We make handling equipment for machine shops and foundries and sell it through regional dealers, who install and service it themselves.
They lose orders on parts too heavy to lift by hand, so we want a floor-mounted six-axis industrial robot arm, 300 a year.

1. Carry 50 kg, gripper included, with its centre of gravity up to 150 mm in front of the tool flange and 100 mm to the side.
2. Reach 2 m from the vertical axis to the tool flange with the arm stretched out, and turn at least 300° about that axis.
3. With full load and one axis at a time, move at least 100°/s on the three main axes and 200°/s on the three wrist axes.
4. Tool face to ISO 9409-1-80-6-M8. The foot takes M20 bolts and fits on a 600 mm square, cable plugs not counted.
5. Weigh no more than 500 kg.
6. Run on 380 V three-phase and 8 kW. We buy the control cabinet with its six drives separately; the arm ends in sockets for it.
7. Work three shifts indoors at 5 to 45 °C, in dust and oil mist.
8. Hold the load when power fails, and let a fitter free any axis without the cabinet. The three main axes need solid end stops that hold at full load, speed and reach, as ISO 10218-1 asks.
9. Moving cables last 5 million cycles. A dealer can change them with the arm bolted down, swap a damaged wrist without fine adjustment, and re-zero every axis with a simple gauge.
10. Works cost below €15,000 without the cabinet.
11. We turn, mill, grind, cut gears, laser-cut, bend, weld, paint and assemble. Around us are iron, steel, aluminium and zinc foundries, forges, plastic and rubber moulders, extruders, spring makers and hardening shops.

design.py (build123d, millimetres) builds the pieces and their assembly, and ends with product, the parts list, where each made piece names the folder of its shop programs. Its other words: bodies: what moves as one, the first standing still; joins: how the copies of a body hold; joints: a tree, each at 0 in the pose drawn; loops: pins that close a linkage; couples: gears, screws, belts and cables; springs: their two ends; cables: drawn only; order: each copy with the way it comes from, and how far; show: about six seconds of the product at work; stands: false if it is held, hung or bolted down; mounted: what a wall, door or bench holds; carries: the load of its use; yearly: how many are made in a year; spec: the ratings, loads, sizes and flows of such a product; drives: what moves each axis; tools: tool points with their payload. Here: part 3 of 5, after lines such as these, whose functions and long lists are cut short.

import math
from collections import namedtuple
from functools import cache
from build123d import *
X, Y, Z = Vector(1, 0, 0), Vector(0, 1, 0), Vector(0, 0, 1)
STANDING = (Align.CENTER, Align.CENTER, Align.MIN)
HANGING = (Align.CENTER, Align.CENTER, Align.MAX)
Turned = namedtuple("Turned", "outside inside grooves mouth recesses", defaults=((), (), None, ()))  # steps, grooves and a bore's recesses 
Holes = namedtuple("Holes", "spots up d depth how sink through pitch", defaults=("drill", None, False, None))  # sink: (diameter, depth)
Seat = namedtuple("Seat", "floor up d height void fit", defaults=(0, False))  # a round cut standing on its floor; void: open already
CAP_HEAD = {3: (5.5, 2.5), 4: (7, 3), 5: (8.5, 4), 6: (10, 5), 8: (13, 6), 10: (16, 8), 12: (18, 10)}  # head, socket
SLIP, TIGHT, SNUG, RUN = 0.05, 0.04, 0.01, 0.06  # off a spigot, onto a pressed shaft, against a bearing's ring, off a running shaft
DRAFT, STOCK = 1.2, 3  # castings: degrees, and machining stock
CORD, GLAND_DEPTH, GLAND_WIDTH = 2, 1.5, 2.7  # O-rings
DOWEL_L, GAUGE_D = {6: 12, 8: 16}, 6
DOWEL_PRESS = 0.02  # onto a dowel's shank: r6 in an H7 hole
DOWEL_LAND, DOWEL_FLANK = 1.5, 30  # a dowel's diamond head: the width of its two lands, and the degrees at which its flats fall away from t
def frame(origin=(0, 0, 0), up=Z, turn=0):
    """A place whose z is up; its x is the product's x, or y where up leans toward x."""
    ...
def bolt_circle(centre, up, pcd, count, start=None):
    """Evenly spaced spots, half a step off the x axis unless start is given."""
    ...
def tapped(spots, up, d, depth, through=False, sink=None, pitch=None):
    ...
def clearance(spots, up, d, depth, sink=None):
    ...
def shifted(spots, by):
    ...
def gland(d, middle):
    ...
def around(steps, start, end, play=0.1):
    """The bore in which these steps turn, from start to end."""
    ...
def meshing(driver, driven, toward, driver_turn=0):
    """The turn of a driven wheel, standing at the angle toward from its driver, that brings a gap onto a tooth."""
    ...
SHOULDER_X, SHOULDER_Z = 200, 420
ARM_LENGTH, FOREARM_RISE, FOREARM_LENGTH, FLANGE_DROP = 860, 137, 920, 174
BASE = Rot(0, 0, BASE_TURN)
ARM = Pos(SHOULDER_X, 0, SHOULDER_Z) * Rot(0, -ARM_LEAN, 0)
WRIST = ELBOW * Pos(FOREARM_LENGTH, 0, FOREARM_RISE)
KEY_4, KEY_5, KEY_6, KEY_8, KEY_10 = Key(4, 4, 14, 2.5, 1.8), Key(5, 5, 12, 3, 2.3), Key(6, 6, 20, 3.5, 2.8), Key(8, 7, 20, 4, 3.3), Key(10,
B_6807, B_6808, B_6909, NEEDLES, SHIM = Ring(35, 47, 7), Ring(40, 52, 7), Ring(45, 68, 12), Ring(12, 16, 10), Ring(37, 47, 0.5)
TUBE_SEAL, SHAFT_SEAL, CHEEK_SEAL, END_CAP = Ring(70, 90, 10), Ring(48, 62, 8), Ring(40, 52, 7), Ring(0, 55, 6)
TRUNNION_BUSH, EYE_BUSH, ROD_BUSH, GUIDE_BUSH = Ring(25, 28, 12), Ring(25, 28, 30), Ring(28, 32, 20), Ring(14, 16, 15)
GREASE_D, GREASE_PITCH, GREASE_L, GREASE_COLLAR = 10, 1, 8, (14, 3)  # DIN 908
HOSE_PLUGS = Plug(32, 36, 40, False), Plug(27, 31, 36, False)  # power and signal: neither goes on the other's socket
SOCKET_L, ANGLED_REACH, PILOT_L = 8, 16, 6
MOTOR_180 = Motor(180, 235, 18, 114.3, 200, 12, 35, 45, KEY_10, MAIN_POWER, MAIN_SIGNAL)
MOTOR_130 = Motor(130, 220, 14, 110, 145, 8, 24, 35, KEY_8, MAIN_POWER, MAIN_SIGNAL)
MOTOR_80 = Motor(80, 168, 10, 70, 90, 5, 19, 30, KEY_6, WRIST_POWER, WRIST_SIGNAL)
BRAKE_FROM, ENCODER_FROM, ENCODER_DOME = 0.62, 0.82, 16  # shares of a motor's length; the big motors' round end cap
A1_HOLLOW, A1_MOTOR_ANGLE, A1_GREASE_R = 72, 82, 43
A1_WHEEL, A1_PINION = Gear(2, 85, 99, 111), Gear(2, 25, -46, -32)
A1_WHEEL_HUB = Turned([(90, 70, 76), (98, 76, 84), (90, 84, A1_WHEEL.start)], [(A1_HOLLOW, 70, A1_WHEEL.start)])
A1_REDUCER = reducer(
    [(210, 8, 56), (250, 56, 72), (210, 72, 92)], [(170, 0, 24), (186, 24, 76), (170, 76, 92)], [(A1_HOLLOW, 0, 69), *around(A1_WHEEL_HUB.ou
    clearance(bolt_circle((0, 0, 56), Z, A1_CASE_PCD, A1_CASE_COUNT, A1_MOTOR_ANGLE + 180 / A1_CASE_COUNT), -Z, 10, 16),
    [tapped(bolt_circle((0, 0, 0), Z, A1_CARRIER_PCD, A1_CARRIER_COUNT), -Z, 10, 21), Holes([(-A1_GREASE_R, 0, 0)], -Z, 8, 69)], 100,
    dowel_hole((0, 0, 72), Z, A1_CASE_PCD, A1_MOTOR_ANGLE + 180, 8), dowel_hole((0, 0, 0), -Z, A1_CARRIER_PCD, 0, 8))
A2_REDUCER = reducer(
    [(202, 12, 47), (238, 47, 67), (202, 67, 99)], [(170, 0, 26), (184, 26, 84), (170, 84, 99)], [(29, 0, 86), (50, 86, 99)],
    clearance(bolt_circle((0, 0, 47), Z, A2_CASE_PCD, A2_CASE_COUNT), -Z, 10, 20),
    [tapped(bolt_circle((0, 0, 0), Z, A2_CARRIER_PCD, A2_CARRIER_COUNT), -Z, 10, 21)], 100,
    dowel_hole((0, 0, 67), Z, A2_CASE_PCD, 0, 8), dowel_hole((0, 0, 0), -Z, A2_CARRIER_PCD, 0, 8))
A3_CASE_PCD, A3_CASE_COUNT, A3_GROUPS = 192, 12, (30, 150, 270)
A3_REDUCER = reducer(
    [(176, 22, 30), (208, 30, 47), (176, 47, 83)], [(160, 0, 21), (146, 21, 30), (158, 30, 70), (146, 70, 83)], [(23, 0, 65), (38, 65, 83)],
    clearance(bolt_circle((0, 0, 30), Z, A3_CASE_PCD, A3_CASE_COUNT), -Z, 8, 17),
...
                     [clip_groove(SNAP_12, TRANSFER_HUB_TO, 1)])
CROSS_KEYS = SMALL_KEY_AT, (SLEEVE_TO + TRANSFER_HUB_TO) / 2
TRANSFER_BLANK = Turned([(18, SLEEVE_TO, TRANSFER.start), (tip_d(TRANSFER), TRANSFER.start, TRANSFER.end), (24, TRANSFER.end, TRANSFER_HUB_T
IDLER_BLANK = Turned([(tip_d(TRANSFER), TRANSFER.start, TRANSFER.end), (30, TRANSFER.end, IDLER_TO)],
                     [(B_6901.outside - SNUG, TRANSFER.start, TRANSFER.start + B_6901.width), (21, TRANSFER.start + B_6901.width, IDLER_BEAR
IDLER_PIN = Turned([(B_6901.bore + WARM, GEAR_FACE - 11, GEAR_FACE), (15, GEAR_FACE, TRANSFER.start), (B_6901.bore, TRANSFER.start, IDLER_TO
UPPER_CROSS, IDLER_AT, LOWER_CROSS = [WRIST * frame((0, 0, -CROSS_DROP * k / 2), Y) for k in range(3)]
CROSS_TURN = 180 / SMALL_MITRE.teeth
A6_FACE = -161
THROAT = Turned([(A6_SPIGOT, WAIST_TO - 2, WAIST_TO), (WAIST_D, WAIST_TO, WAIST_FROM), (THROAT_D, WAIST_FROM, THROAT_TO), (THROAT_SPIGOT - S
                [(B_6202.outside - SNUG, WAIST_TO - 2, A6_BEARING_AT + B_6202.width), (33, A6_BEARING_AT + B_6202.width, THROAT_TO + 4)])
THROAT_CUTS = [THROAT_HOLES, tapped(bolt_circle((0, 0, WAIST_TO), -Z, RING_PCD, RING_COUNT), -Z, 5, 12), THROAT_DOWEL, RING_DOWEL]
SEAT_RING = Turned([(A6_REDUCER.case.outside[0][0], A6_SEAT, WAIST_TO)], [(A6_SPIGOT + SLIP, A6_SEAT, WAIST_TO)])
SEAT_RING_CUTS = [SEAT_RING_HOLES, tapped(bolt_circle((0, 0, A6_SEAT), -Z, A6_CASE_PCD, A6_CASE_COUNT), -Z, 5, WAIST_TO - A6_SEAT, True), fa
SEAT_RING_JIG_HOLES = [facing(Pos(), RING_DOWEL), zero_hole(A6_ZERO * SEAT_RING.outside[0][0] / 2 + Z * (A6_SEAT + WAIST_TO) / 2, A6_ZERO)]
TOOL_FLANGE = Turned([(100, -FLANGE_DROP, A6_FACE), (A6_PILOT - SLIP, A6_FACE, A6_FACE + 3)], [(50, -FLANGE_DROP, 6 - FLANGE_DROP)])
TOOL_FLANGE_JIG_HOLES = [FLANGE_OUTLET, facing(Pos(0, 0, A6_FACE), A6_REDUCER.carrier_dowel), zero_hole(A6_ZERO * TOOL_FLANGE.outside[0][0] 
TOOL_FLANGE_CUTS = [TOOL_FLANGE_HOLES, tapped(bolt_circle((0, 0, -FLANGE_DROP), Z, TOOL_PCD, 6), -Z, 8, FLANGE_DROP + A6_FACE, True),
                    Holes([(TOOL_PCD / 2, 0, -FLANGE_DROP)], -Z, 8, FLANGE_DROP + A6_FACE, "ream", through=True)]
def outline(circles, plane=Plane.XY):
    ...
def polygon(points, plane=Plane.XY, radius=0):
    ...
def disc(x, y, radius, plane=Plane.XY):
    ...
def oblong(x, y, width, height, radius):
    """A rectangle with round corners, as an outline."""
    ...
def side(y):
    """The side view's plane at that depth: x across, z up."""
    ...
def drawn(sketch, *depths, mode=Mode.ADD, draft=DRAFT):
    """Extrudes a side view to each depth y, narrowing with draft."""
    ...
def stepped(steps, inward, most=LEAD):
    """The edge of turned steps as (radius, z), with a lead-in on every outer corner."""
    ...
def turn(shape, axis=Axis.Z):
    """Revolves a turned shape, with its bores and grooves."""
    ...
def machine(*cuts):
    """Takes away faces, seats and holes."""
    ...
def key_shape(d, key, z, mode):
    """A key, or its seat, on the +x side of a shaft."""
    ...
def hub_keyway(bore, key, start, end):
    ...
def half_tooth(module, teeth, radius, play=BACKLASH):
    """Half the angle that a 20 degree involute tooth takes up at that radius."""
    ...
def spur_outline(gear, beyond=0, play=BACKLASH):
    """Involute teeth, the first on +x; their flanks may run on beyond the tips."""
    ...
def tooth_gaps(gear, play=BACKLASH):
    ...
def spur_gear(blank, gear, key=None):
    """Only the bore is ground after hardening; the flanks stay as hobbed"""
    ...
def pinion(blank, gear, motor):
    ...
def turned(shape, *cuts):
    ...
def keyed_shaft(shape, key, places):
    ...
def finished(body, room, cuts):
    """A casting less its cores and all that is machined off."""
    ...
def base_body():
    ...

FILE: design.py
@cache
def base_room():
    """The bell's hollow, and the connector bay with its window"""
    with BuildPart() as room:
        with BuildSketch(Plane.XZ):
            with BuildLine():
                Spline(*BELL_ROOM, (RIM_R, DECK_FROM))
                Polyline((RIM_R, DECK_FROM), (0, DECK_FROM), (0, -STOCK), (BELL_ROOM[0][0], -STOCK), BELL_ROOM[0])
            make_face()
        revolve(axis=Axis.Z)
        extrude(outline(oblong(0, (BAY_FACE - BAY_WALL + 60) / 2, 2 * WINDOW_HALF + 2, BAY_FACE - BAY_WALL - 60, 8), Plane.XY.offset(SKIRT_FROM)), DECK_FROM - 2 - SKIRT_FROM, taper=0.5)
        drawn(outline(oblong(0, PLATE_Z, 2 * WINDOW_HALF, WINDOW_TO - WINDOW_FROM, 5), side(BAY_FACE + 2 * STOCK)), BAY_FACE - BAY_WALL - 10, draft=0)
        with Locations(*shifted(PAN_THREADS.spots, Z * (SKIRT_FROM - PAN_TOP))):
            Cylinder(PAN_LUG_D / 2, DECK_FROM, align=STANDING, mode=Mode.SUBTRACT)
        drawn(outline([(EARTH_AT.X, z, EARTH_BOSS / 2) for z in (EARTH_AT.Z, DECK_SEAT)], side(EARTH_AT.Y + STOCK)), EARTH_AT.Y - EARTH_BOSS, mode=Mode.SUBTRACT, draft=0)
    return room.part


def make_base():
    return finished(base_body(), base_room(), [*BASE_FEET, FLOOR_BOLTS, FLOOR_DOWELS, *FLOOR_SPOT_FACES, *BASE_CUTS, *BASE_JIG_HOLES])


def make_cable_tube():
    return turned(CABLE_TUBE)


def make_tube_liner():
    return turned(TUBE_LINER)


PLATE_OUTLINE, HATCH_OUTLINE = [oblong((start + end) / 2, 0, end - start, PLATE_H, 4) for start, end in (PLATE_SPAN, HATCH_SPAN)]
PLATE_OPENINGS = [Holes([(u, 0, PLATE_T) for u in SOCKETS_U], Z, SOCKET_BODY + 0.5, PLATE_T), PLATE_HOLES]
HATCH_OPENINGS = [Holes([(BOARD_U + u, v, PLATE_T) for u, v in BUTTONS], Z, BUTTON_D + 0.3, PLATE_T), HATCH_HOLES]
GUARD_OUTLINE, GUARD_OPENINGS = oblong(0, 0, *BOARD_SIZE, 4), Holes([(u, v, GUARD_T) for u, v in BUTTONS], Z, GUARD_HOLE, GUARD_T)


def make_connector_plate():
    with BuildPart() as plate:
        extrude(outline(PLATE_OUTLINE), PLATE_T)
        machine(*PLATE_OPENINGS, SOCKET_THREADS)
    return plate.part


def make_clamp_tongue():
    with BuildPart() as tongue:
        with Locations((TONGUE_X, TONGUE_FROM, TONGUE_TOP)):
            Box(TONGUE_W, BAY_FACE - TONGUE_FROM, TONGUE_T, align=(Align.CENTER, Align.MIN, Align.MAX))
        machine(TONGUE_THREAD)
    return tongue.part


def make_harness_pan():
    with BuildPart() as pan:
        extrude(disc(0, 0, PAN_R, Plane.XY.offset(PAN_TOP)), -PAN_T)
        machine(PAN_HOLES)
    return pan.part


def make_board_hatch():
    with BuildPart() as hatch:
        extrude(outline(HATCH_OUTLINE), PLATE_T)
        machine(*HATCH_OPENINGS, POST_HOLES)
    return hatch.part


def make_button_guard():
    with BuildPart() as guard:
        extrude(outline(GUARD_OUTLINE), GUARD_T)
        machine(GUARD_OPENINGS, GUARD_HOLES)
    return guard.part


def make_brake_board():
    with BuildPart() as board:
        with BuildSketch():
            Rectangle(*BOARD_SIZE)
            with Locations(*BOARD_HOLES):
                Circle(1.6, mode=Mode.SUBTRACT)
            with Locations(*[(u + way * BUTTON_TABS, v) for u, v in BUTTONS for way in (-1, 1)]):
                Circle(BUTTON_PIN / 2 + 0.1, mode=Mode.SUBTRACT)
            with Locations(*CELL_HOLES):
                Circle(CELL_HOLE_D / 2, mode=Mode.SUBTRACT)
        extrude(amount=BOARD_T)
    return board.part


# ---------------------------------------------------------------- turret


def slab(plan, bottom, top):
    """A level of the turret: its plan, between faces that lean in from the parting at y = 0."""
    lean = 250 * math.tan(math.radians(DRAFT))
    section = [(-250, bottom + lean), (0, bottom), (250, bottom + lean), (250, top - lean), (0, top), (-250, top - lean)]
    with BuildPart(mode=Mode.PRIVATE) as level:
        extrude(polygon(section, Plane.YZ), 350, both=True)
        extrude(plan, top, mode=Mode.INTERSECT)
    return level.part


@cache
def leg_buttress_layer(y, rear, front, top):
    rear_run, front_run = [(top - LEG_BUTTRESS_FOOT) / math.tan(math.radians(slant)) for slant in LEG_BUTTRESS_SLANTS]
    return polygon([(rear, LEG_BUTTRESS_FOOT), (front, LEG_BUTTRESS_FOOT), (front + front_run, top), (rear + rear_run, top)], side(y), 3)


def turret_body():
    motor_x, motor_y = A1_MOTOR_XY
    apron = [(APRON_REAR + 5, NEAR_CHEEK_FROM - 2), (68, NEAR_CHEEK_FROM - 2), (134, -70), (138, 0), (-150, 32), (APRON_REAR + 3, 32), (APRON_REAR + 1, 0)]
    tower = [(motor_x - TOWER_HALF - 2, 0), (motor_x + TOWER_HALF + 2, 0), (motor_x + TOWER_HALF - 2, motor_y + TOWER_HALF), (motor_x - TOWER_HALF + 2, motor_y + TOWER_HALF)]
    with BuildPart() as turret:
        add(slab(disc(0, 0, TABLE_R), TURRET_SEAT - TABLE_STOCK, TABLE_TOP))
        add(slab(polygon(apron), APRON_FROM, APRON_TO))
        add(slab(disc(0, 0, DOME_R), APRON_FROM + 8, DOME_TOP))
        add(slab(disc(0, 0, COLLAR_R), APRON_FROM + 8, COLLAR_TOP))
        add(slab(polygon(tower), APRON_FROM + 2, TOWER_TOP + STOCK + 2))
        with BuildPart() as wall:  # far cheek, running on as a strut to the shoulder ring
            drawn(outline(FAR_CHEEK, side(0)), FAR_CHEEK_FROM, FAR_CHEEK_TO)
            drawn(outline(FAR_WINDOW, side(FAR_CHEEK_FROM)), 0, mode=Mode.SUBTRACT)
            drawn(outline([(x, z, r - 0.5) for x, z, r in FAR_WINDOW], side(-1)), FAR_CHEEK_TO, mode=Mode.SUBTRACT, draft=0)
            drawn(outline(STRUT_POCKET, side(FAR_CHEEK_FROM)), FAR_CHEEK_FROM + POCKET_DEPTH, mode=Mode.SUBTRACT, draft=15)
        with BuildPart() as leg:
            drawn(outline(LEG, side(0)), LEG_FACE, FAR_CHEEK_TO)
            for pocket in LEG_POCKETS:
                drawn(outline(pocket, side(LEG_FACE)), LEG_FLOOR, mode=Mode.SUBTRACT, draft=3)
        loft([leg_buttress_layer(*layer) for layer in LEG_BUTTRESS], ruled=True)
        drawn(disc(SHOULDER_X, SHOULDER_Z, RING_R, side(0)), RING_FACE - STOCK, RING_BACK + STOCK)
        with BuildPart() as lugs:  # the A2 buffers land on these
            for buffer, corners in A2_LUGS.items():
                drawn(polygon([(SHOULDER_X + x, SHOULDER_Z + z) for x, z in corners], side(0), 3), buffer.y - buffer.length / 2, FAR_CHEEK_TO)
            drawn(disc(SHOULDER_X, SHOULDER_Z, A2_LUG_BORE / 2, side(RING_FACE - STOCK)), HUB_FACE, mode=Mode.SUBTRACT, draft=-DRAFT)
        drawn(disc(SHOULDER_X, SHOULDER_Z, A2_REDUCER.case.outside[2][0] / 2 - STOCK, side(RING_FACE - STOCK)), RING_FLOOR, mode=Mode.SUBTRACT, draft=2)
        for boss in bolt_circle(A2_MOTOR_AT.position, Y, MOTOR_180.pcd, 4):
            drawn(disc(boss.X, boss.Z, MOTOR_BOSS_D / 2, side(RING_FLOOR + 1)), MOTOR_BOSS_TOP, draft=3)
        with BuildPart() as cheek:
            drawn(outline(NEAR_CHEEK, side(NEAR_CHEEK_FROM)), NEAR_CHEEK_TO)
            for pocket in CHEEK_POCKETS:
                drawn(outline(pocket, side(NEAR_CHEEK_TO)), NEAR_CHEEK_TO + POCKET_DEPTH, mode=Mode.SUBTRACT, draft=15)
        for (x, y, z), up in PIVOTS:
            drawn(disc(x, z, PIVOT_R - 1, side(y - up.Y * PIVOT_PAD)), y + up.Y * STOCK)
        for x, z in LIFT_PADS:
            drawn(outline(oblong(x, z, LIFT_PAD, LIFT_PAD, 4), side(NEAR_CHEEK_FROM)), LIFT_FACE - STOCK)
            drawn(outline(oblong(x, z + 1, LIFT_PAD + 4, LIFT_PAD + 2, 8), side(0)), FAR_LIFT_FACE + STOCK)
        drawn(outline(oblong(*CHEEK_PAD, 3), side(NEAR_CHEEK_FROM)), LIFT_FACE)
        drawn(outline(oblong(*TABLE_PAD, 3), side(-COLLAR_R - 20)), TABLE_PAD_FACE)
        drawn(outline(oblong(*STOP_BOSS, 10), side(0)), *STOP_BOSS_FACES)
        with Locations(TURRET_CLAMP_AT):
            Cone(CLAMP_BOSS / 2 + 5, CLAMP_BOSS / 2, TURRET_CLAMP_AT.position.Z - DOME_TOP + 6, align=HANGING)
    return turret.part


@cache
def turret_room():
    """The A1 gear room with the way for the cable tube, and the A2 motor's hole."""
    seat_r, way_r = A1_REDUCER.case.outside[2][0] / 2 - STOCK, TUBE_SEAL.bore / 2 + 4
    steps = [(seat_r, TURRET_SEAT - TABLE_STOCK), (seat_r, TURRET_SEAT + 19), (GEAR_ROOM_D / 2, TURRET_SEAT + 19), (GEAR_ROOM_D / 2, GEAR_ROOM_TOP), (way_r, GEAR_ROOM_TOP), (way_r, TOWER_TOP + 8)]
    with BuildPart() as room:
        revolve(polygon([(0, steps[0][1]), *steps, (0, steps[-1][1])], Plane.XZ), Axis.Z)
        drawn(disc(SHOULDER_X, SHOULDER_Z, MOTOR_180.pilot / 2 - STOCK, side(RING_FLOOR)), RING_BACK + STOCK, draft=0)
    return room.part


def make_turret():
    return finished(turret_body(), turret_room(), TURRET_CUTS)


def make_stop_pin():
    return turned(STOP_PIN)


def make_stop_sleeve():
    with BuildPart() as sleeve:
        Cylinder(STOP_SLEEVE.outside / 2, STOP_SLEEVE.width, align=STANDING)
        Hole(STOP_SLEEVE.bore / 2)
    return sleeve.part


def make_a1_pinion():
    return pinion(A1_PINION_BLANK, A1_PINION, MOTOR_130)


# ---------------------------------------------------------------- upper arm


def arm_layer(y, ends, rows, inset=0):
    """The arm's side view at one depth: two round ends, and the edges that sweep between them."""
    (low, low_r), (high, high_r) = [(z, r - inset) for z, r in ends]
    with BuildSketch(side(y)) as layer:
        with BuildLine():
            ThreePointArc((-low_r, low), (0, low - low_r), (low_r, low))
            Spline((low_r, low), *[(front - inset, z) for z, _, front in rows], (high_r, high), tangents=((0, 1), (0, 1)))
            ThreePointArc((high_r, high), (0, high + high_r), (-high_r, high))
            Spline((-high_r, high), *[(rear + inset, z) for z, rear, _ in rows[::-1]], (-low_r, low), tangents=((0, -1), (0, -1)))
        make_face()
    return layer.sketch


def dog_plan(dog, toward):
    """Its outer face is square to the radius at the angle toward."""
    (a, b), (c, d) = [stop_face(buffer, way, ARM_BACK, dog.inner - 12, 2 * dog.outer) for buffer, way in ((dog.start, 1), (dog.end, -1))]
    with BuildSketch(Plane((0, ARM_BACK, dog.z), x_dir=X, z_dir=-Y)) as plan:
        Polygon(a, b, d, c, align=None)
        Rectangle(2 * dog.outer, 4 * dog.outer, toward, mode=Mode.INTERSECT)
        Circle(dog.inner, mode=Mode.SUBTRACT)
        fillet(plan.vertices(), 3)
    return plan.sketch


def buttress_layer(y, end):
    return outline(oblong(BUTTRESS_X, (BUTTRESS_FROM + end) / 2, BUTTRESS_W - 2 * (y - ARM_BACK) * math.tan(math.radians(DRAFT)), end - BUTTRESS_FROM, 3), side(y))


@cache
def arm_body():
    ends = (0, SHOULDER_R), (ARM_LENGTH, ELBOW_R)
    with BuildPart() as arm:
        loft([arm_layer(ARM_BACK, ends, ARM_ROWS, 5), arm_layer(ARM_PARTING, ends, ARM_ROWS), arm_layer(ARM_RIM, ends, ARM_ROWS, 2), arm_layer(ARM_CREST, CREST_ENDS, CREST_ROWS)], ruled=True)
        drawn(outline(CRANK_LUG, side(ARM_PARTING)), ARM_BACK - 2, CRANK_FRONT + 2, draft=3)
        drawn(disc(CRANK_X, CRANK_Z, CRANK_CAP / 2 + 1.5, side(ARM_PARTING)), CRANK_BACK + STOCK, CRANK_FRONT - STOCK)
        for z, carrier in ((0, A2_REDUCER.carrier), (ARM_LENGTH, A3_REDUCER.carrier)):
            drawn(disc(0, z, carrier.outside[0][0] / 2 + 9, side(ARM_BACK)), HUB_PAD + STOCK, draft=10)
        for dog, toward in ((A2_DOG, 90), (A3_DOG, A3_ZERO_ANGLE)):
            drawn(dog_plan(dog, toward), dog.tip)
        loft([buttress_layer(ARM_BACK, BUTTRESS_TO), buttress_layer(A2_DOG.tip, A2_DOG.outer + 6)], ruled=True)
        for x, z in PLATES_AT:
            with BuildSketch(side(ARM_CREST)) as pad:
                with Locations((x, z)):
                    SlotOverall(*NAME_PAD)
            drawn(pad.sketch, NAME_FACE - STOCK, draft=10)
    return arm.part


def arm_tunnel_section(z, rear, front, crest_rear, crest_front, roof):
    wall, knee = ARM_WALL + 1, ARM_RIM + 4
    points = [(rear + wall, ARM_BACK - ARM_WALL), (rear + wall, knee), (crest_rear + 5, roof), (crest_front - 5, roof), (front - wall, knee), (front - wall, ARM_BACK - ARM_WALL)]
    return polygon(points, Plane.XY.offset(z), 6)


@cache
def arm_room():
    """The two wells and the tunnel between them, less the bosses and ribs that stand in them."""
    roof = ARM_CREST + ARM_WALL
    stations = [(92, -74, 74, -32, 32, roof + 2), (*ARM_ROWS[1], -55, 55, roof), *[(*row, *crest[1:], roof) for row, crest in zip(ARM_ROWS[2:5], CREST_ROWS)],
                (715, *ARM_ROWS[5][1:], -44, 44, roof), (776, -67, 67, -28, 28, roof + 1)]
    with BuildPart() as room:
        loft([arm_tunnel_section(*station) for station in stations], ruled=True)
        for well in (LOWER_WELL, UPPER_WELL):
            drawn(outline([(x, z, r + 1) for x, z, r in well], side(WELL_FLOOR)), ARM_CREST - 30)
        revolve(polygon([(COVER_RING, ARM_BACK), (COVER_RING + 1, COVER_SEAT - STOCK), (COVER_R + 1, COVER_SEAT - STOCK), (COVER_R + 2, ARM_BACK)]), Axis.Y, mode=Mode.SUBTRACT)
        with Locations(frame((0, WELL_FLOOR, ARM_LENGTH), -Y)):
            with PolarLocations(HUB_BOSS_R - 4, 3, A3_GROUPS[0] + 60):
                Box(UPPER_WELL[0][2], RIB_W, RIB_H, align=(Align.MIN, Align.CENTER, Align.MIN), mode=Mode.SUBTRACT)
            Cone(HUB_BOSS_R, HUB_BOSS_R - 3, HUB_BOSS_H, align=STANDING, mode=Mode.SUBTRACT)
            Cone(HUB_BOSS_HOLLOW - 3, HUB_BOSS_HOLLOW, HUB_BOSS_H, align=STANDING)
            Cone(PLUG_BOSS_R, PLUG_BOSS_R - 2, RIB_H, align=STANDING, mode=Mode.SUBTRACT)
        drawn(outline(oblong(*DOG_RIB, 6), side(ARM_PARTING)), DOG_RIB_TOP, mode=Mode.SUBTRACT, draft=5)
        for x, z in CLAMPS_AT:
            drawn(disc(x, z, CLAMP_BOSS / 2, side(ARM_BACK)), CLAMP_SEAT - STOCK, mode=Mode.SUBTRACT, draft=2)
    return room.part


def make_upper_arm():
    return finished(arm_body(), arm_room(), ARM_CUTS)


def make_shoulder_cover():
    with BuildPart() as cover:
        extrude(disc(0, 0, COVER_R), COVER_T)
        machine(COVER_HOLES)
    return cover.part


NAME_OUTLINE = [(way * (NAME_PLATE[0] - NAME_PLATE[1]) / 2, 0, NAME_PLATE[1] / 2) for way in (-1, 1)]


def make_pad_plate():
    with BuildPart() as plate:
        extrude(outline(NAME_OUTLINE), NAME_PLATE[2])
        machine(NAME_HOLES)
    return plate.part


def clamp_grooves(clamp):
    """Centre and diameter of each; the two halves squeeze their cables a little."""
    return [(Vector(u, clamp.middle, clamp.size[2] + (d - cable + SQUEEZE) / 2), d) for u, d, cable in clamp.grooves]


def clamp_hole(clamp):
    return clearance([(0, 0, clamp.size[2])], Z, 6, clamp.size[2])


def clamp_half(clamp):
    with BuildPart() as half:
        with Locations((0, clamp.middle)):
            Box(*clamp.size, align=STANDING)
        for centre, d in clamp_grooves(clamp):
            with Locations(frame(centre, Y)):
                Cylinder(d / 2, clamp.size[1], mode=Mode.SUBTRACT)
        machine(clamp_hole(clamp))
    return half.part


def make_hose_clamp():
    return clamp_half(HOSE_CLAMP)


HOSE_SEAT_ENDS = [centre + Y * (HARNESS_CLAMP.middle + HARNESS_CLAMP.size[1] / 2 - HOSE_SEAT) for centre, _ in clamp_grooves(HOSE_CLAMP)]


def make_harness_clamp():
    with BuildPart() as half:
        add(clamp_half(HARNESS_CLAMP))
        for end in HOSE_SEAT_ENDS:
            with BuildSketch(Plane(end)):
                Circle(HOSE_D / 2)
                Rectangle(HOSE_D, HOSE_SEAT, align=(Align.CENTER, Align.MIN))
                split(bisect_by=Plane.YZ)
            revolve(axis=Axis(end, Y), mode=Mode.SUBTRACT)
    return half.part


def make_lead_clamp():
    return clamp_half(LEAD_CLAMP)


def make_elbow_clamp():
    return clamp_half(ELBOW_CLAMP)


def make_comb_clamp():
    return clamp_half(COMB_CLAMP)


def buffer_block(buffer):
    with BuildPart() as block:
        Box(buffer.length, buffer.width, buffer.height, align=STANDING)
        machine(buffer_holes(buffer))
    return block.part


def make_buffer():
    return buffer_block(A3_FRONT)


def make_front_shoulder_buffer():
    return buffer_block(A2_FRONT)


def make_rear_shoulder_buffer():
    return buffer_block(A2_REAR)


# ---------------------------------------------------------------- balancer


def square_flange(half):
    return [(u * a, v * b) for u, v, order in ((1, 1, 1), (-1, 1, -1), (-1, -1, 1), (1, -1, -1)) for a, b in ((half, half - SQUARE_CORNER), (half - SQUARE_CORNER, half))[::order]]

@cache
def barrel_body():
    corner = math.sqrt(2) * (SQUARE - SQUARE_CORNER) / 2
    rear, front = BARREL_REAR - STOCK - 1, BARREL_FRONT + STOCK + 1
    with BuildPart() as barrel:
        with BuildSketch():  # the barrel blends into its flange
            with BuildLine():
                Polyline((SQUARE_FROM - BARREL_BLEND, BARREL_D / 2), (rear, BARREL_D / 2), (rear, 0), (front, 0), (front, SQUARE), (SQUARE_FROM, SQUARE), (SQUARE_FROM, BARREL_D / 2 + BARREL_BLEND))
                RadiusArc((SQUARE_FROM, BARREL_D / 2 + BARREL_BLEND), (SQUARE_FROM - BARREL_BLEND, BARREL_D / 2), BARREL_BLEND)
            make_face()
        revolve(axis=Axis.X)
        extrude(polygon(square_flange(SQUARE / 2), Plane.YZ.offset(rear)), front - rear, mode=Mode.INTERSECT)
        for k in range(4):  # ribs that run out from the flange's corners
            rib = [(BARREL_REAR + 8, BARREL_D / 2 - 3), (SQUARE_FROM, BARREL_D / 2 - 3), (SQUARE_FROM, corner - 1), (BARREL_REAR + 8, BARREL_D / 2 + 2)]
            extrude(polygon(rib, Plane.XY.rotated((45 + 90 * k, 0, 0))), BARREL_RIB / 2, both=True)
        drawn(disc(0, 0, TRUNNION_D / 2, side(0)), TRUNNION_FACE + STOCK, -TRUNNION_FACE - STOCK, draft=0)
        for x in BARREL_PADS:
            extrude(outline(oblong(x, 0, *BARREL_PAD, 6), Plane.XY.offset(BARREL_PAD_TOP - 24)), 24, taper=3)
        with Locations(frame((VENT_X, 0, 12 - BARREL_PAD_TOP), -Z)):
            Cone(VENT_D / 2, VENT_D / 2 - 1, 12, align=STANDING)
    return barrel.part


@cache
def barrel_room():
    rear, front, floor = BARREL_REAR - STOCK - 1, BARREL_FRONT + STOCK + 1, BARREL_REAR + BARREL_END_T
    hole_r = REAR_PLUG_D / 2 - STOCK
    with BuildPart() as room:
        revolve(polygon([(rear, 0), (front, 0), (front, BARREL_BORE / 2), (floor + 2, BARREL_BORE / 2), (floor, BARREL_BORE / 2 - 2), (floor, hole_r), (rear, hole_r)]), Axis.X)
    return room.part


def make_barrel():
    return finished(barrel_body(), barrel_room(), BARREL_ENDS + BARREL_CUTS)


def make_barrel_cap():
    with BuildPart() as cap:
        extrude(polygon(square_flange(SQUARE / 2), Plane.XY.offset(BARREL_FRONT)), CAP_T)
        turn(Turned(CAP_STEPS))
        machine(Seat((0, 0, BARREL_FRONT + CAP_T), -Z, ROD_BUSH.outside, BARREL_FRONT + CAP_T - CAP_STEPS[0][1], 0, True), CAP_HOLES)
    return cap.part


def make_rear_plug():
    return turned(REAR_PLUG, REAR_PLUG_HOLES)


GUIDE_ROD = Turned([(GUIDE_BUSH.bore - RUN, GUIDE_FROM, GUIDE_TO)])


def make_guide_rod():
    return turned(GUIDE_ROD)


def make_piston():
    return turned(PISTON, PISTON_HOLES, PISTON_LOCK)


def make_piston_rod():
    return turned(ROD)


EYE = [(0, 0, EYE_R), (-EYE_NECK + 2, EYE_NECK_W / 2 - 2, 2), (-EYE_NECK + 2, 2 - EYE_NECK_W / 2, 2)]


def make_rod_eye():
    with BuildPart() as eye:
        extrude(outline(EYE), EYE_BUSH.width)
        machine(*EYE_CUTS, EYE_LOCK)
    return eye.part


def coil(spring, seats):
    with BuildPart() as part:
        Cylinder(spring.outside / 2, seats[1] - seats[0], align=STANDING)
        Hole(spring.outside / 2 - spring.wire)
    return part.part


def make_outer_spring():
    return coil(OUTER_SPRING, OUTER_SEATS)


def make_inner_spring():
    return coil(INNER_SPRING, INNER_SEATS)


def make_trunnion_pin():
    return turned(TRUNNION_PIN, TRUNNION_PIN_HOLES, DRAW_THREAD)


def make_crank_pin():
    return turned(CRANK_PIN, CRANK_PIN_HOLES, DRAW_THREAD)


# ---------------------------------------------------------------- elbow


@cache
def elbow_body():
    rear = BOX_REAR - STOCK - 3
    box = [(rear + 6, BOX_BOTTOM + 6, 6), (BOX_FRONT - 6, BOX_BOTTOM + 6, 6), (BOX_FRONT - 12, BOX_TOP - 12, 12), (rear + 6, BOX_TOP - 6, 6)]
    with BuildPart() as elbow:
        drawn(outline(box, side(ELBOW_PARTING)), -BOX_HALF - 1, BOX_HALF + 1)
        extrude(polygon(BOX_SECTION, Plane.YZ, 5), BOX_NOSE, mode=Mode.INTERSECT)
        drawn(polygon(BUFFER_ROOM, side(A3_LUG_TIP), 3), WEB_FACE, mode=Mode.SUBTRACT)
        drawn(outline(WEB, side(ELBOW_PARTING)), WEB_FACE, WEB_BACK)
        drawn(outline(oblong(0, 0, 2 * ELBOW_PAD_HALF + 8, 2 * ELBOW_RING_R, 4), side(WEB_BACK)), ELBOW_PAD + STOCK, mode=Mode.SUBTRACT)
        drawn(outline(WEB_POCKET, side(WEB_FACE - 3)), ELBOW_PARTING - 6, mode=Mode.SUBTRACT, draft=4)
        drawn(outline(WEB_HOLLOW, side(WEB_BACK)), ELBOW_BACK + 2, mode=Mode.SUBTRACT, draft=2)
        drawn(disc(0, 0, ELBOW_RING_R, side(ELBOW_PARTING)), ELBOW_FACE - STOCK, ELBOW_BACK)
        drawn(polygon(ELBOW_WEDGE, side(ELBOW_PARTING)), WEB_FACE, ELBOW_BACK - 1)
        with BuildPart() as lugs:  # the A3 stops
            for corners in A3_LUGS:
                drawn(polygon(corners, side(ELBOW_PARTING), 3), A3_LUG_TIP, ELBOW_BACK - 1)
            drawn(disc(0, 0, A3_LUG_BORE / 2, side(ELBOW_FACE - STOCK)), A3_LUG_TIP - 1, mode=Mode.SUBTRACT, draft=-DRAFT)
        drawn(outline(oblong(0, 0, 2 * ELBOW_PAD_HALF, 2 * ELBOW_PAD_HALF, 12), side(ELBOW_BACK)), ELBOW_PAD + STOCK, draft=2)
        drawn(disc(0, 0, A3_REDUCER.case.outside[2][0] / 2 - STOCK, side(ELBOW_FACE - STOCK)), ELBOW_FACE + 39, mode=Mode.SUBTRACT, draft=2)
        extrude(disc(0, FOREARM_RISE, REAR_FLANGE_D / 2, Plane.YZ.offset(ROOM_TO)), BOX_NOSE + STOCK - ROOM_TO)
    return elbow.part


@cache
def elbow_room():
    """The wrist gear room with its four mouths, and the A3 motor's hole"""
    with BuildPart() as room:
        extrude(outline([(y, FOREARM_RISE + z, r) for y, z, r in GEAR_ROOM], Plane.YZ.offset(ROOM_FROM)), ROOM_TO - ROOM_FROM)
        fillet(room.edges().filter_by(Plane.YZ), 2)
        with Locations(*[frame(spot, X) for spot in WRIST_MOTOR_SPOTS]):
            Cylinder(MOTOR_80.pilot / 2 - STOCK, 2 * (ROOM_FROM - BOX_REAR) + 2)
        extrude(disc(0, FOREARM_RISE, BOX_MOUTH / 2 - STOCK, Plane.YZ.offset(ROOM_TO - 1)), BOX_NOSE + STOCK + 1 - ROOM_TO)
        drawn(disc(0, 0, MOTOR_130.pilot / 2 - STOCK, side(ELBOW_FACE + 39)), ELBOW_PAD + STOCK, draft=0)
    return room.part


def make_elbow_housing():
    return finished(elbow_body(), elbow_room(), ELBOW_CUTS)


def make_harness_bracket():
    inside = BRACKET_WALL + BRACKET_T
    with BuildPart() as bracket:
        with BuildSketch(Plane.XZ) as section:
            Polygon((BRACKET_WALL, 0), (BRACKET_TOE, 0), (BRACKET_TOE, BRACKET_T), (inside, BRACKET_T), (inside, BRACKET_H), (BRACKET_WALL, BRACKET_H), align=None)
            for corner, radius in (((inside, BRACKET_T), BRACKET_BEND), ((BRACKET_WALL, 0), BRACKET_BEND + BRACKET_T)):
                fillet(section.vertices().sort_by_distance(corner)[0], radius)
        extrude(amount=BRACKET_W / 2, both=True)
        fillet([*bracket.edges().filter_by(Axis.Z).group_by(Axis.X)[-1], *bracket.edges().filter_by(Axis.X).group_by(Axis.Z)[-1]], BRACKET_CORNER)
        machine(BRACKET_HOLES, SPLITTER_HOLES, ELBOW_CLAMP_THREAD)
    return bracket.part


def make_a4_pinion():
    return pinion(A4_PINION_BLANK, A4_PINION, MOTOR_80)


def make_a5_pinion():
    return pinion(A5_PINION_BLANK, A5_PINION, MOTOR_80)


def make_a4_wheel():
    return spur_gear(A4_WHEEL_BLANK, A4_WHEEL, TUBE_KEY)


def make_a5_wheel():
    return spur_gear(A5_WHEEL_BLANK, A5_WHEEL, KEY_5)


# ---------------------------------------------------------------- forearm

FLARE_R, FLARE_L = FOREARM_D / 2 + 3, 7  # the tube swells toward both flanges, and is turned there


def cast_disc(place, radius, start, end):
    """A disc about place's z, pulled along its y: both faces have stock, and draft from the parting."""
    lean, reach = radius * math.tan(math.radians(DRAFT)), radius + 1
    low, high = start - STOCK + 1, end + STOCK - 1
    with BuildPart(mode=Mode.PRIVATE) as blank:
        extrude(polygon([(-reach, low), (0, low - lean), (reach, low), (reach, high), (0, high + lean), (-reach, high)], Plane.YZ), reach, both=True)
        Cylinder(radius, 2 * (abs(start) + abs(end) + reach), mode=Mode.INTERSECT)
    add(place * blank.part)


@cache
def forearm_body():
    tube_r = FOREARM_D / 2
    edge = [(0, BOX_NOSE), (FLARE_R + 2, BOX_NOSE), (FLARE_R + 2, REAR_FLANGE_TO), (FLARE_R, REAR_FLANGE_TO + FLARE_L - 1), (tube_r, REAR_FLANGE_TO + 24),
            (tube_r, COLLAR_FROM - 30), (FLARE_R, COLLAR_FROM - FLARE_L + 1), (FLARE_R + 2, COLLAR_FROM), (0, COLLAR_FROM)]
    with BuildPart() as tube:
        revolve(polygon(edge, Plane.XZ), Axis.Z)
        cast_disc(Pos(), BOX_MOUTH / 2 + STOCK, FOREARM_REAR.outside[0][1], BOX_NOSE)
        cast_disc(Pos(), REAR_FLANGE_D / 2 + STOCK, BOX_NOSE, REAR_FLANGE_TO)
        cast_disc(Pos(), COLLAR_D / 2, COLLAR_FROM, COLLAR_TO)
        with Locations(*[frame((0, tube_r - 4, z), Y) for z in FOREARM_BOSSES]):
            Cone(FOREARM_BOSS_D / 2 + 1, FOREARM_BOSS_D / 2 - 2, FOREARM_BOSS_TOP - tube_r + 4, align=STANDING)
        pad = oblong(0, 0, *COLLAR_PAD, 4)
        extrude(outline(pad, Plane(frame((0, COLLAR_PAD_TOP - 10, COLLAR_TO - COLLAR_PAD[1] / 2 - 1), Y))), 10, taper=3)
    return tube.part


@cache
def forearm_room():
    d, _, wall_to = FOREARM_REAR.inside[-1]
    mouth_r = BOX_MOUTH / 2 - STOCK
    edge = [(0, BOX_NOSE - 14), (d / 2 - 2, BOX_NOSE - 14), (d / 2 - 2, wall_to - 2), (FOREARM_BORE / 2 - 6, wall_to - 2), (FOREARM_BORE / 2, wall_to + 6),
            (FOREARM_BORE / 2, COLLAR_FROM - 6), (mouth_r, COLLAR_FROM + 16), (mouth_r, COLLAR_TO + 7), (0, COLLAR_TO + 7)]
    with BuildPart() as room:
        revolve(polygon(edge, Plane.XZ), Axis.Z)
    return room.part


def turn_off(edge, axis=Axis.Z):
    """Takes away a ring with this section, given as (radius, place along the axis)."""
    revolve(polygon(edge, Plane.XZ if axis == Axis.Z else Plane.YX), axis, mode=Mode.SUBTRACT)


def make_forearm_tube():
    rear, far = BOX_NOSE - 20, COLLAR_D
    with BuildPart() as tube:
        add(forearm_body())
        add(forearm_room(), mode=Mode.SUBTRACT)
        turn_off([(0, rear), (0, FOREARM_REAR.inside[-1][2]), *stepped(FOREARM_REAR.inside, True)[::-1], *stepped(FOREARM_REAR.outside, False), (FLARE_R, REAR_FLANGE_TO),
                  (FLARE_R, REAR_FLANGE_TO + FLARE_L), (far, REAR_FLANGE_TO + FLARE_L), (far, rear)])
        turn_off([(FLARE_R, COLLAR_FROM - FLARE_L), (FLARE_R, COLLAR_FROM), (far, COLLAR_FROM), (far, COLLAR_FROM - FLARE_L)])
        for d, start, end in FOREARM_REAR.grooves:
            turn_off([(d / 2, start), (far, start), (far, end), (d / 2, end)])
        for d, start, end in FOREARM_REAR.recesses:
            turn_off([(0, start), (d / 2, start), (d / 2, end), (0, end)])
        machine(Seat((0, 0, COLLAR_TO), Z, far + 4, 10), FOREARM_SOCKET, *FOREARM_HOLES)
    return tube.part


def make_a4_housing():
    return turned(A4_HOUSING, *HOUSING_JIG_HOLES, *HOUSING_GREASE)


def make_a4_shaft():
    return keyed_shaft(A4_SHAFT, TUBE_KEY, A4_KEYS)


def make_a5_shaft():
    return keyed_shaft(A5_SHAFT, KEY_5, A5_KEYS)


def make_a5_spindle():
    with BuildPart() as spindle:
        add(keyed_shaft(SPINDLE, KEY_5, SPINDLE_KEYS))
        hub_keyway(SPINDLE.inside[0][0], KEY_5, SPINDLE_FROM, SOCKET_TO)
        with Locations((0, 0, LAND_FROM)):
            Cone(SPINDLE.inside[0][0] / 2, SPINDLE.inside[1][0] / 2, LAND_LEAD, align=STANDING, mode=Mode.SUBTRACT)
    return spindle.part


def make_a6_shaft():
    with BuildPart() as shaft:
        add(keyed_shaft(A6_SHAFT, KEY_4, A6_KEYS))
        extrude(tooth_gaps(SPLINE, SPLINE_PLAY), SPLINE.end - SPLINE.start, mode=Mode.SUBTRACT)
    return shaft.part


COUPLING_HOLE, SPLINE_TIP_ROOM = tapped([(0, COUPLING.outside[0][0] / 2, COUPLING_SCREW_X)], Y, 6, 8, True), 0.1


def make_a6_coupling():
    with BuildPart() as coupling:
        turn(COUPLING)
        hub_keyway(MOTOR_80.shaft_d, MOTOR_80.key, COUPLING_FROM, MOTOR_SHAFT_TO - KEYWAY_RELIEF)
        extrude(spur_outline(SPLINE._replace(start=MOTOR_SHAFT_TO), SPLINE_TIP_ROOM, 0), COUPLING_TO - MOTOR_SHAFT_TO, mode=Mode.SUBTRACT)
        machine(COUPLING_HOLE)
    return coupling.part


# ---------------------------------------------------------------- wrist

CONE_FROM, CONE_FOOT = CONE_FLANGE_FROM + CONE_FLANGE_T, CONE_ROOT / 2 + 2


@cache
def wrist_body_body():
    edge = [(0, CONE_FROM), (CONE_FOOT + 2, CONE_FROM), (CONE_FOOT, CONE_FROM + FLARE_L - 1), (CONE_ROOT / 2, CONE_FROM + 14), (CONE_TIP / 2, -20), (0, -20)]
    with BuildPart() as body:
        revolve(polygon(edge, Plane.YX), Axis.X)
        for d, start, end in CONE_FLANGE.outside:
            cast_disc(frame(up=X), d / 2 + 2, start, end)
        cast_disc(frame(up=Y), HEAD_R, -HEAD_HALF, HEAD_HALF)
    return body.part


@cache
def wrist_body_room():
    with BuildPart() as room:
        extrude(disc(0, 0, CONE_BORE / 2, Plane.YZ.offset(CONE_FLANGE_FROM - 10)), HEAD_R + 12 - CONE_FLANGE_FROM)
    return room.part


def make_wrist_body():
    rear, far = CONE_FLANGE_FROM - 12, CONE_ROOT
    with BuildPart() as body:
        add(wrist_body_body())
        add(wrist_body_room(), mode=Mode.SUBTRACT)
        turn_off([(0, rear), (0, CONE_FLANGE.outside[0][1]), *stepped(CONE_FLANGE.outside, False), (CONE_FOOT, CONE_FROM),
                  (CONE_FOOT, CONE_FROM + FLARE_L), (far, CONE_FROM + FLARE_L), (far, rear)], Axis.X)
        machine(*NOSE_BORES, *TAIL_BORES, *WRIST_BODY_CUTS, *WRIST_BODY_JIG_HOLES)
    return body.part

@cache
def tilt_body():
    throat_r = THROAT_D / 2
    with BuildPart() as housing:
        drawn(outline(DISC, side(-FORK_HALF)), DISC_FACE - STOCK)
        extrude(polygon(BRIDGE, side(0)), FORK_HALF + 6, both=True)
        revolve(polygon([(0, THROAT_FROM), (throat_r, THROAT_FROM), (throat_r + 46, THROAT_FROM + 35), (throat_r + 46, 100), (0, 100)], Plane.XZ), Axis.Z, mode=Mode.INTERSECT)
        with Locations((0, 0, THROAT_TO - STOCK)):
            Cylinder(throat_r, THROAT_FROM - THROAT_TO + STOCK, align=STANDING)
        drawn(outline(GEAR_CHEEK, side(FORK_HALF)), GEAR_FACE + STOCK)
    return housing.part


@cache
def tilt_room():
    with BuildPart() as room:
        drawn(disc(0, 0, A5_REDUCER.case.outside[0][0] / 2 - STOCK, side(DISC_FACE - STOCK)), -FORK_HALF, draft=0)
    return room.part


def make_tilt_housing():
    return finished(tilt_body(), tilt_room(), TILT_CUTS)


def make_disc_cover():
    return turned(DISC_COVER, DISC_COVER_HOLES, DISC_OUTLET)


GEAR_COVER_POCKET = [(0, 0, GEAR_COVER_WIDTH / 2), (0, -CROSS_DROP, GEAR_COVER_WIDTH / 2)]


def make_gear_cover():
    with BuildPart() as cover:
        extrude(outline(GEAR_CHEEK), GEAR_COVER_T)
        extrude(outline(GEAR_COVER_POCKET, Plane.XY.offset(GEAR_COVER_T)), -GEAR_COVER_ROOM, mode=Mode.SUBTRACT)
        machine(*GEAR_COVER_CUTS)
    return cover.part


def make_bearing_sleeve():
    return turned(SLEEVE)


def make_cross_shaft():
    return keyed_shaft(CROSS_SHAFT, KEY_4, CROSS_KEYS)


def make_transfer_gear():
    return spur_gear(TRANSFER_BLANK, TRANSFER, KEY_4)


def make_idler_gear():
    return spur_gear(IDLER_BLANK, TRANSFER)


def make_idler_pin():
    return turned(IDLER_PIN)


def make_throat():
    return turned(THROAT, *THROAT_CUTS)


def make_seat_ring():
    return turned(SEAT_RING, *SEAT_RING_CUTS, *SEAT_RING_JIG_HOLES)


def make_tool_flange():
    return turned(TOOL_FLANGE, *TOOL_FLANGE_CUTS, *TOOL_FLANGE_JIG_HOLES)


# ---------------------------------------------------------------- bought parts


def plain(holes):
    """A bought unit's tapped holes are drawn without their pilots."""
    return holes._replace(through=True)


def make_reducer_case(unit):
    return turned(unit.case, plain(unit.case_holes), unit.case_dowel)


def face_gland(bore, start, end):
    turn_off([(bore / 2, start), (bore / 2 + GLAND_WIDTH, start), (bore / 2 + GLAND_WIDTH, end), (bore / 2, end)])


def make_reducer_carrier(unit):
    with BuildPart() as carrier:
        turn(unit.carrier)
        face_gland(unit.face_ring, 0, GLAND_DEPTH)
        machine(*map(plain, unit.carrier_holes), unit.carrier_dowel)
    return carrier.part


def make_a5_case():
    with BuildPart() as case:
        add(make_reducer_case(A5_REDUCER))
        turn(A5_SHIELD)
        face = A5_REDUCER.case.outside[1][2]
        face_gland(A5_COVER_RING, face - GLAND_DEPTH, face)
        machine(Holes(shifted(A5_REDUCER.carrier_holes[0].spots, Z * 10), Z, 11, 4))
    return case.part


def make_a1_centre_gear():
    with BuildPart() as gear:
        extrude(spur_outline(A1_WHEEL), A1_WHEEL.end - A1_WHEEL.start)
        Hole(A1_HOLLOW / 2)
        turn(A1_WHEEL_HUB)
    return gear.part


def make_keyed_sleeve(shape, key):
    d, start, end = shape.inside[-1]
    with BuildPart() as sleeve:
        turn(shape)
        hub_keyway(d, key, start, end)
    return sleeve.part


def make_mitre_gear(mitre):
    """Straight bevel gear for shafts at 90 degrees: the cone's apex is the origin, the hub points along +z, a tooth lies on +x."""
    m, cone = mitre.module, mitre.module * mitre.teeth / math.sqrt(2)
    toe, bore_r = 1 - mitre.face / cone, (mitre.bore - mitre.tight) / 2

    def point(rise, share=1.0, across=0.0):
        return Vector(cone + rise, across * math.sqrt(2), cone - rise) * (share / math.sqrt(2))

    def flank(share, way):
        radii = [cone + rise * m for rise in (-1.25, 0, 1.3)]
        turns = [math.pi * m / (2 * cone) - half_tooth(m, 2 * cone / m, r) for r in radii]
        return [point(r * math.cos(t) - cone, share, way * r * math.sin(t)) for r, t in zip(radii, turns)]

    def gap(share):
        left, right = flank(share, -1), flank(share, 1)
        return Face(Wire([Edge.make_three_point_arc(*left), Edge.make_line(left[2], right[2]), Edge.make_three_point_arc(*right[::-1]), Edge.make_line(right[0], left[0])]))

    rim = [(p.X, p.Z) for p in (point(-1.6 * m, toe), point(m, toe), point(m), point(-1.6 * m))]
    hub = [(mitre.hub_d / 2, rim[3][1]), (mitre.hub_d / 2, mitre.back - 1), (mitre.bore / 2 + mitre.key.in_hub + 0.8, mitre.back - 1), (mitre.bore / 2 + mitre.key.in_hub + 0.8, mitre.back)]
    space = Solid.make_loft([gap(toe - 0.1).outer_wire(), gap(1.1).outer_wire()], True)
    with BuildPart() as gear:
        revolve(polygon([(bore_r, rim[0][1]), *rim, *hub, (bore_r, mitre.back)], Plane.XZ), Axis.Z)
        with PolarLocations(0, mitre.teeth, 180 / mitre.teeth):
            add(space, mode=Mode.SUBTRACT)
        hub_keyway(mitre.bore, mitre.key, 0, mitre.back)
        machine(MITRE_LOCKS[mitre])
    return gear.part


def motor_section(motor, start, end):
    """The square frame, notched at its corners for the screws."""
    notch = motor.pcd / 2 / math.sqrt(2) - CAP_HEAD[motor.screw][0] / 2 - 2
    with BuildSketch(Plane.XY.offset(start)) as section:
        Rectangle(motor.frame, motor.frame)
        with GridLocations(2 * notch + motor.frame, 2 * notch + motor.frame, 2, 2):
            RectangleRounded(motor.frame, motor.frame, motor.screw, mode=Mode.SUBTRACT)
    extrude(section.sketch, end - start)


def rotor_steps(motor):
    d, length = motor.shaft_d, motor.length
    return [(d, -motor.shaft_l, 2), (d + 6, 2, 0.14 * length), (motor.frame / 2, 0.14 * length, 0.56 * length), (d, 0.56 * length, 0.68 * length),
            (0.55 * motor.frame, 0.68 * length, 0.7 * length), (d / 2, 0.7 * length, 0.88 * length), (0.3 * motor.frame, 0.88 * length, 0.89 * length)]  # shaft, bearing, magnets, brake disc, code disc


def rotor_room(motor):
    revolve(polygon([(0, -PILOT_L), *[(d / 2, z) for d, a, b in around(rotor_steps(motor), -PILOT_L, 0.9 * motor.length) for z in (a, b)], (0, 0.9 * motor.length)], Plane.XZ), Axis.Z, mode=Mode.SUBTRACT)


def sockets(motor):
    """Where the power and the encoder plug sit: on the -x side of a big motor, on the end of a small one."""
    if motor.power_plug.angled:
        return [Location(Plane((-motor.frame / 2, y, motor.length - 20), x_dir=-Z, z_dir=-X)) for y in (18, -18)]
    return [Pos(x, 16, motor.length) for x in (-14, 14)]


def make_stator(motor):
    with BuildPart() as stator:
        extrude(outline(oblong(0, 0, motor.frame, motor.frame, motor.screw)), motor.flange)
        turn(Turned([(motor.pilot, -PILOT_L, 1)], (), [gland(motor.pilot, -PILOT_L / 2)]))
        motor_section(motor, motor.flange, BRAKE_FROM * motor.length)
        rotor_room(motor)
        machine(motor_screw_holes(motor))
    return stator.part


def motor_screw_holes(motor):
    return clearance(bolt_circle((0, 0, motor.flange), Z, motor.pcd, 4), Z, motor.screw, motor.flange)


def make_brake(motor):
    with BuildPart() as brake:
        motor_section(motor, BRAKE_FROM * motor.length, ENCODER_FROM * motor.length)
        rotor_room(motor)
    return brake.part


def make_encoder(motor):
    with BuildPart() as encoder:
        motor_section(motor, ENCODER_FROM * motor.length, motor.length)
        if motor.power_plug.angled:
            with Locations((0, 0, motor.length)):
                Cone(0.38 * motor.frame, 0.35 * motor.frame, ENCODER_DOME, align=STANDING)
        for place, plug in zip(sockets(motor), (motor.power_plug, motor.signal_plug)):
            with Locations(place):
                Cylinder(plug.thread / 2, SOCKET_L, align=STANDING)
        rotor_room(motor)
    return encoder.part


def end_thread(motor):
    return tapped([(0, 0, -motor.shaft_l)], -Z, END_SCREW, 13, True)


def make_rotor(motor):
    with BuildPart() as rotor:
        turn(Turned(rotor_steps(motor)))
        key_shape(motor.shaft_d, motor.key, 1 - motor.shaft_l + motor.key.length / 2 + 2, Mode.ADD)
        machine(end_thread(motor))
    return rotor.part


def plug_tail(plug):
    """Where the lead leaves a plug, and which way."""
    return (Vector(plug.length - plug.d / 2, 0, ANGLED_REACH), X) if plug.angled else (Vector(0, 0, plug.length), Z)


def make_plug(plug):
    tail, way = plug_tail(plug)
    with BuildPart() as part:
        Cylinder(plug.d / 2, ANGLED_REACH + plug.d / 2 - 2 if plug.angled else plug.length / 2, align=STANDING)
        with Locations(frame(tail, way)):
            Cone(plug.d / 2 - 3, plug.d / 2 - 4, plug.length - (plug.d / 2 if plug.angled else SOCKET_L + 1), align=HANGING)
        Cylinder(plug.thread / 2, SOCKET_L, align=STANDING, mode=Mode.SUBTRACT)
    return part.part


def make_panel_socket():
    with BuildPart() as socket:
        extrude(outline(oblong(0, 0, SOCKET_FLANGE, SOCKET_FLANGE, 4)), SOCKET_FLANGE_T)
        turn(Turned([(SOCKET_BODY, -SOCKET_REAR, SOCKET_FRONT)]))
        machine(Seat((0, 0, SOCKET_FLANGE_T + 4), Z, SOCKET_BODY - 6, SOCKET_FRONT), clearance([(u, v, SOCKET_FLANGE_T) for u, v in SOCKET_SCREWS], Z, 4, SOCKET_FLANGE_T))
        with Locations((0, SOCKET_BODY / 2 - 4, 0)):
            Box(3, 4, SOCKET_FRONT - 2, align=STANDING)  # key
    return socket.part


def make_splitter():
    with BuildPart() as box:
        extrude(outline(oblong(0, 0, *SPLITTER_SIZE[:2], 4)), -SPLITTER_SIZE[2])
        for v, plug in zip(SPLITTER_HOSES, HOSE_PLUGS):
            with Locations((0, v)):
                Cylinder(plug.thread / 2, SOCKET_L, align=STANDING)
        machine(SPLITTER_THREADS)
    return box.part


SPLITTER_THREADS = tapped([(SPLITTER_SIZE[0] / 2, v, -SPLITTER_SCREWS_IN) for v in SPLITTER_SCREWS], X, 4, 12, True)


def make_earth_lug():
    d, length = LUG_BARREL
    with BuildPart() as lug:
        extrude(outline([(0, 0, LUG.outside / 2), (LUG_REACH, 0, d / 2 + 0.5)]), LUG.width)
        Hole(LUG.bore / 2)
        with Locations((LUG_REACH, 0)):
            Cylinder(d / 2, length, align=STANDING)
    return lug.part


def make_button():
    depth = PLATE_T + BOARD_GAP
    with BuildPart() as button:
        turn(Turned([(BUTTON_D - 2, -depth, -12), (BUTTON_D, -12, 0), (BUTTON_D + 2, 0, 1.5), (BUTTON_D - 3, 1.5, 2)]))
        with Locations(*[(way * BUTTON_TABS, 0, -depth) for way in (-1, 1)]):
            Cylinder(BUTTON_PIN / 2, BOARD_T + 1, align=HANGING)
    return button.part


def make_hexagon(across, bore, height):
    with BuildPart() as nut:
        with BuildSketch():
            RegularPolygon(across / 2, 6, major_radius=False)
            Circle(bore / 2, mode=Mode.SUBTRACT)
        extrude(amount=height)
    return nut.part


def make_ring(bore, outside, width):
    with BuildPart() as ring:
        Cylinder(outside / 2, width, align=STANDING)
        chamfer(ring.edges().filter_by(GeomType.CIRCLE), 0.3)
        Hole(bore / 2)
    return ring.part


def make_bush(bush):
    return make_ring(bush.bore + RUN * (bush is NEEDLES), bush.outside, bush.width)


def make_inner_ring(bearing):
    return make_ring(bearing.bore, bearing.bore + 0.32 * (bearing.outside - bearing.bore), bearing.width)


def make_outer_ring(bearing):
    """With the balls and their cage, which lie a little behind the rings' faces."""
    cage, ring = [bearing.bore + share * (bearing.outside - bearing.bore) for share in (0.32, 0.7)]
    with BuildPart() as part:
        add(make_ring(cage + 0.1, bearing.outside, bearing.width))
        with Locations((0, 0, 0), (0, 0, bearing.width)):
            Cylinder(ring / 2, 0.8, mode=Mode.SUBTRACT)
    return part.part


def make_lip_seal(seal):
    section = [(0.93, 0), (1, 0.1), (1, 0.9), (0.93, 1), (0.72, 1), (0.72, 0.28), (0.3, 0.28), (0.32, 0.95), (0.22, 0.95), (0, 0.72), (0.2, 0.28), (0.22, 0)]
    with BuildPart() as part:
        revolve(polygon([(seal.bore / 2 + a * (seal.outside + TIGHT - seal.bore) / 2, b * seal.width) for a, b in section], Plane.XZ), Axis.Z)
    return part.part


def make_end_cap():
    return turned(Turned([(END_CAP.outside, 0, END_CAP.width)], [(END_CAP.outside - 5, 0, END_CAP.width - 2)]))


def make_o_ring(bore):
    with BuildPart() as ring:
        Torus((bore + CORD) / 2, CORD / 2)
    return ring.part


def make_key(d, key):
    with BuildPart() as part:
        key_shape(d, key, 0, Mode.ADD)
    return part.part


def make_circlip(clip):
    other = clip.groove + math.copysign(2 * clip.radial, clip.seat - clip.groove)
    with BuildPart() as part:
        with BuildSketch():
            Circle(max(clip.groove, other) / 2)
            Circle(min(clip.groove, other) / 2, mode=Mode.SUBTRACT)
            Rectangle(clip.seat / 6, clip.seat, align=(Align.CENTER, Align.MAX), mode=Mode.SUBTRACT)
        extrude(amount=clip.width)
    return part.part


def make_shim():
    with BuildPart() as shim:
        Cylinder((SHIM.outside - 0.2) / 2, SHIM.width, align=STANDING)
        Hole(SHIM.bore / 2)
    return shim.part


def make_dowel(d):
    """A diamond pin. Its round shank is pressed in with x toward the joint's spigot, so that the head clocks the joint and leaves the centring to the spigot"""
    half, head_r = DOWEL_L[d] / 2, (d - SLIP) / 2
    tip = math.sqrt(head_r ** 2 - (DOWEL_LAND / 2) ** 2) + DOWEL_LAND / 2 / math.tan(math.radians(DOWEL_FLANK))
    waist = tip * math.tan(math.radians(DOWEL_FLANK))
    with BuildPart() as pin:
        turn(Turned([(d + DOWEL_PRESS, 0, half), (2 * head_r, half, DOWEL_L[d])]))
        with BuildSketch(Plane.XY.offset(half)):
            Circle(2 * d)
            Polygon((waist, 0), (0, tip), (-waist, 0), (0, -tip), align=None, mode=Mode.SUBTRACT)
        extrude(amount=half, mode=Mode.SUBTRACT)
    return pin.part


def socket_head(d, length, head_d, head_h, across, depth, dome=False):
    with BuildPart() as screw:
        Cylinder(d / 2, length, align=HANGING)
        chamfer(screw.edges().sort_by(Axis.Z)[0], min(0.6, 0.12 * d))
        if head_h:
            Cylinder(head_d / 2, head_h, align=STANDING)
            chamfer(screw.edges().sort_by(Axis.Z)[-1], 0.7 * head_h if dome else 0.08 * head_h)
        with BuildSketch(Plane.XY.offset(head_h)):
            RegularPolygon(across / 2, 6, major_radius=False)
        extrude(amount=-depth, mode=Mode.SUBTRACT)
    return screw.part


@cache
def make_screw(d, length, standard):
    if standard == "ISO4026":
        return socket_head(d, length, d, 0, d / 2, d / 2)
    if standard == "ISO7380":
        return socket_head(d, length, 1.9 * d, 0.55 * d, 0.6 * d, 0.4 * d, True)
    return socket_head(d, length, CAP_HEAD[d][0], d, CAP_HEAD[d][1], 0.55 * d)


def make_grease_plug():
    return socket_head(GREASE_D, GREASE_L, *GREASE_COLLAR, 5, 5)


# ---------------------------------------------------------------- where the parts go

Mount = namedtuple("Mount", "motor place turn")  # turn: of the rotor, so that its pinion meshes
MOUNTS = {
    "A1": Mount(MOTOR_130, A1_MOTOR_AT, meshing(A1_WHEEL, A1_PINION, A1_MOTOR_ANGLE)),
    "A2": Mount(MOTOR_180, A2_MOTOR_AT, 0),
    "A3": Mount(MOTOR_130, A3_MOTOR_AT, 0),
    "A4": Mount(MOTOR_80, A4_MOTOR_AT, -meshing(A4_WHEEL, A4_PINION, 180 - SIDE_MOTOR_ANGLE)),
    "A5": Mount(MOTOR_80, A5_MOTOR_AT, -meshing(A5_WHEEL, A5_PINION, SIDE_MOTOR_ANGLE)),
    "A6": Mount(MOTOR_80, A6_MOTOR_AT, 0),
}
ROTOR = {axis: mount.place * Rot(0, 0, mount.turn) for axis, mount in MOUNTS.items()}
SHAFT_END = {axis: ROTOR[axis] * Pos(0, 0, -MOUNTS[axis].motor.shaft_l) for axis in MOUNTS}
A2_CARRIER_AT, A3_CARRIER_AT = [ARM * frame((0, HUB_FACE, z), Y) for z in (0, ARM_LENGTH)]
A5_INPUT_AT = A5_AT * Rot(0, 0, 180 / BIG_MITRE.teeth)
CROSSES = [place * Rot(0, 0, CROSS_TURN) for place in (UPPER_CROSS, LOWER_CROSS)]
A5_INPUT_KEY, A6_INPUT_KEY = BIG_KEY_AT - HEAD_HALF, -CROSS_DROP - SMALL_KEY_AT - A6_FACE
BIG_MITRE_PLACES = [WRIST * frame(up=-X), A5_INPUT_AT * Pos(0, 0, -HEAD_HALF)]
SMALL_MITRE_PLACES = [WRIST * frame(up=-X), *CROSSES, WRIST * frame((0, 0, -CROSS_DROP), -Z)]
EYE_AT = BALANCER * frame((EYE_X, EYE_BUSH.width / 2, 0), -Y)
SOCKET_PLACES = [PLATE_FRONT * Pos(u, 0) for u in SOCKETS_U]
BUTTON_PLACES = [PLATE_FRONT * Pos(BOARD_U + u, v) for u, v in BUTTONS]
COMB_AT = BASE * BASE_CLAMP_AT
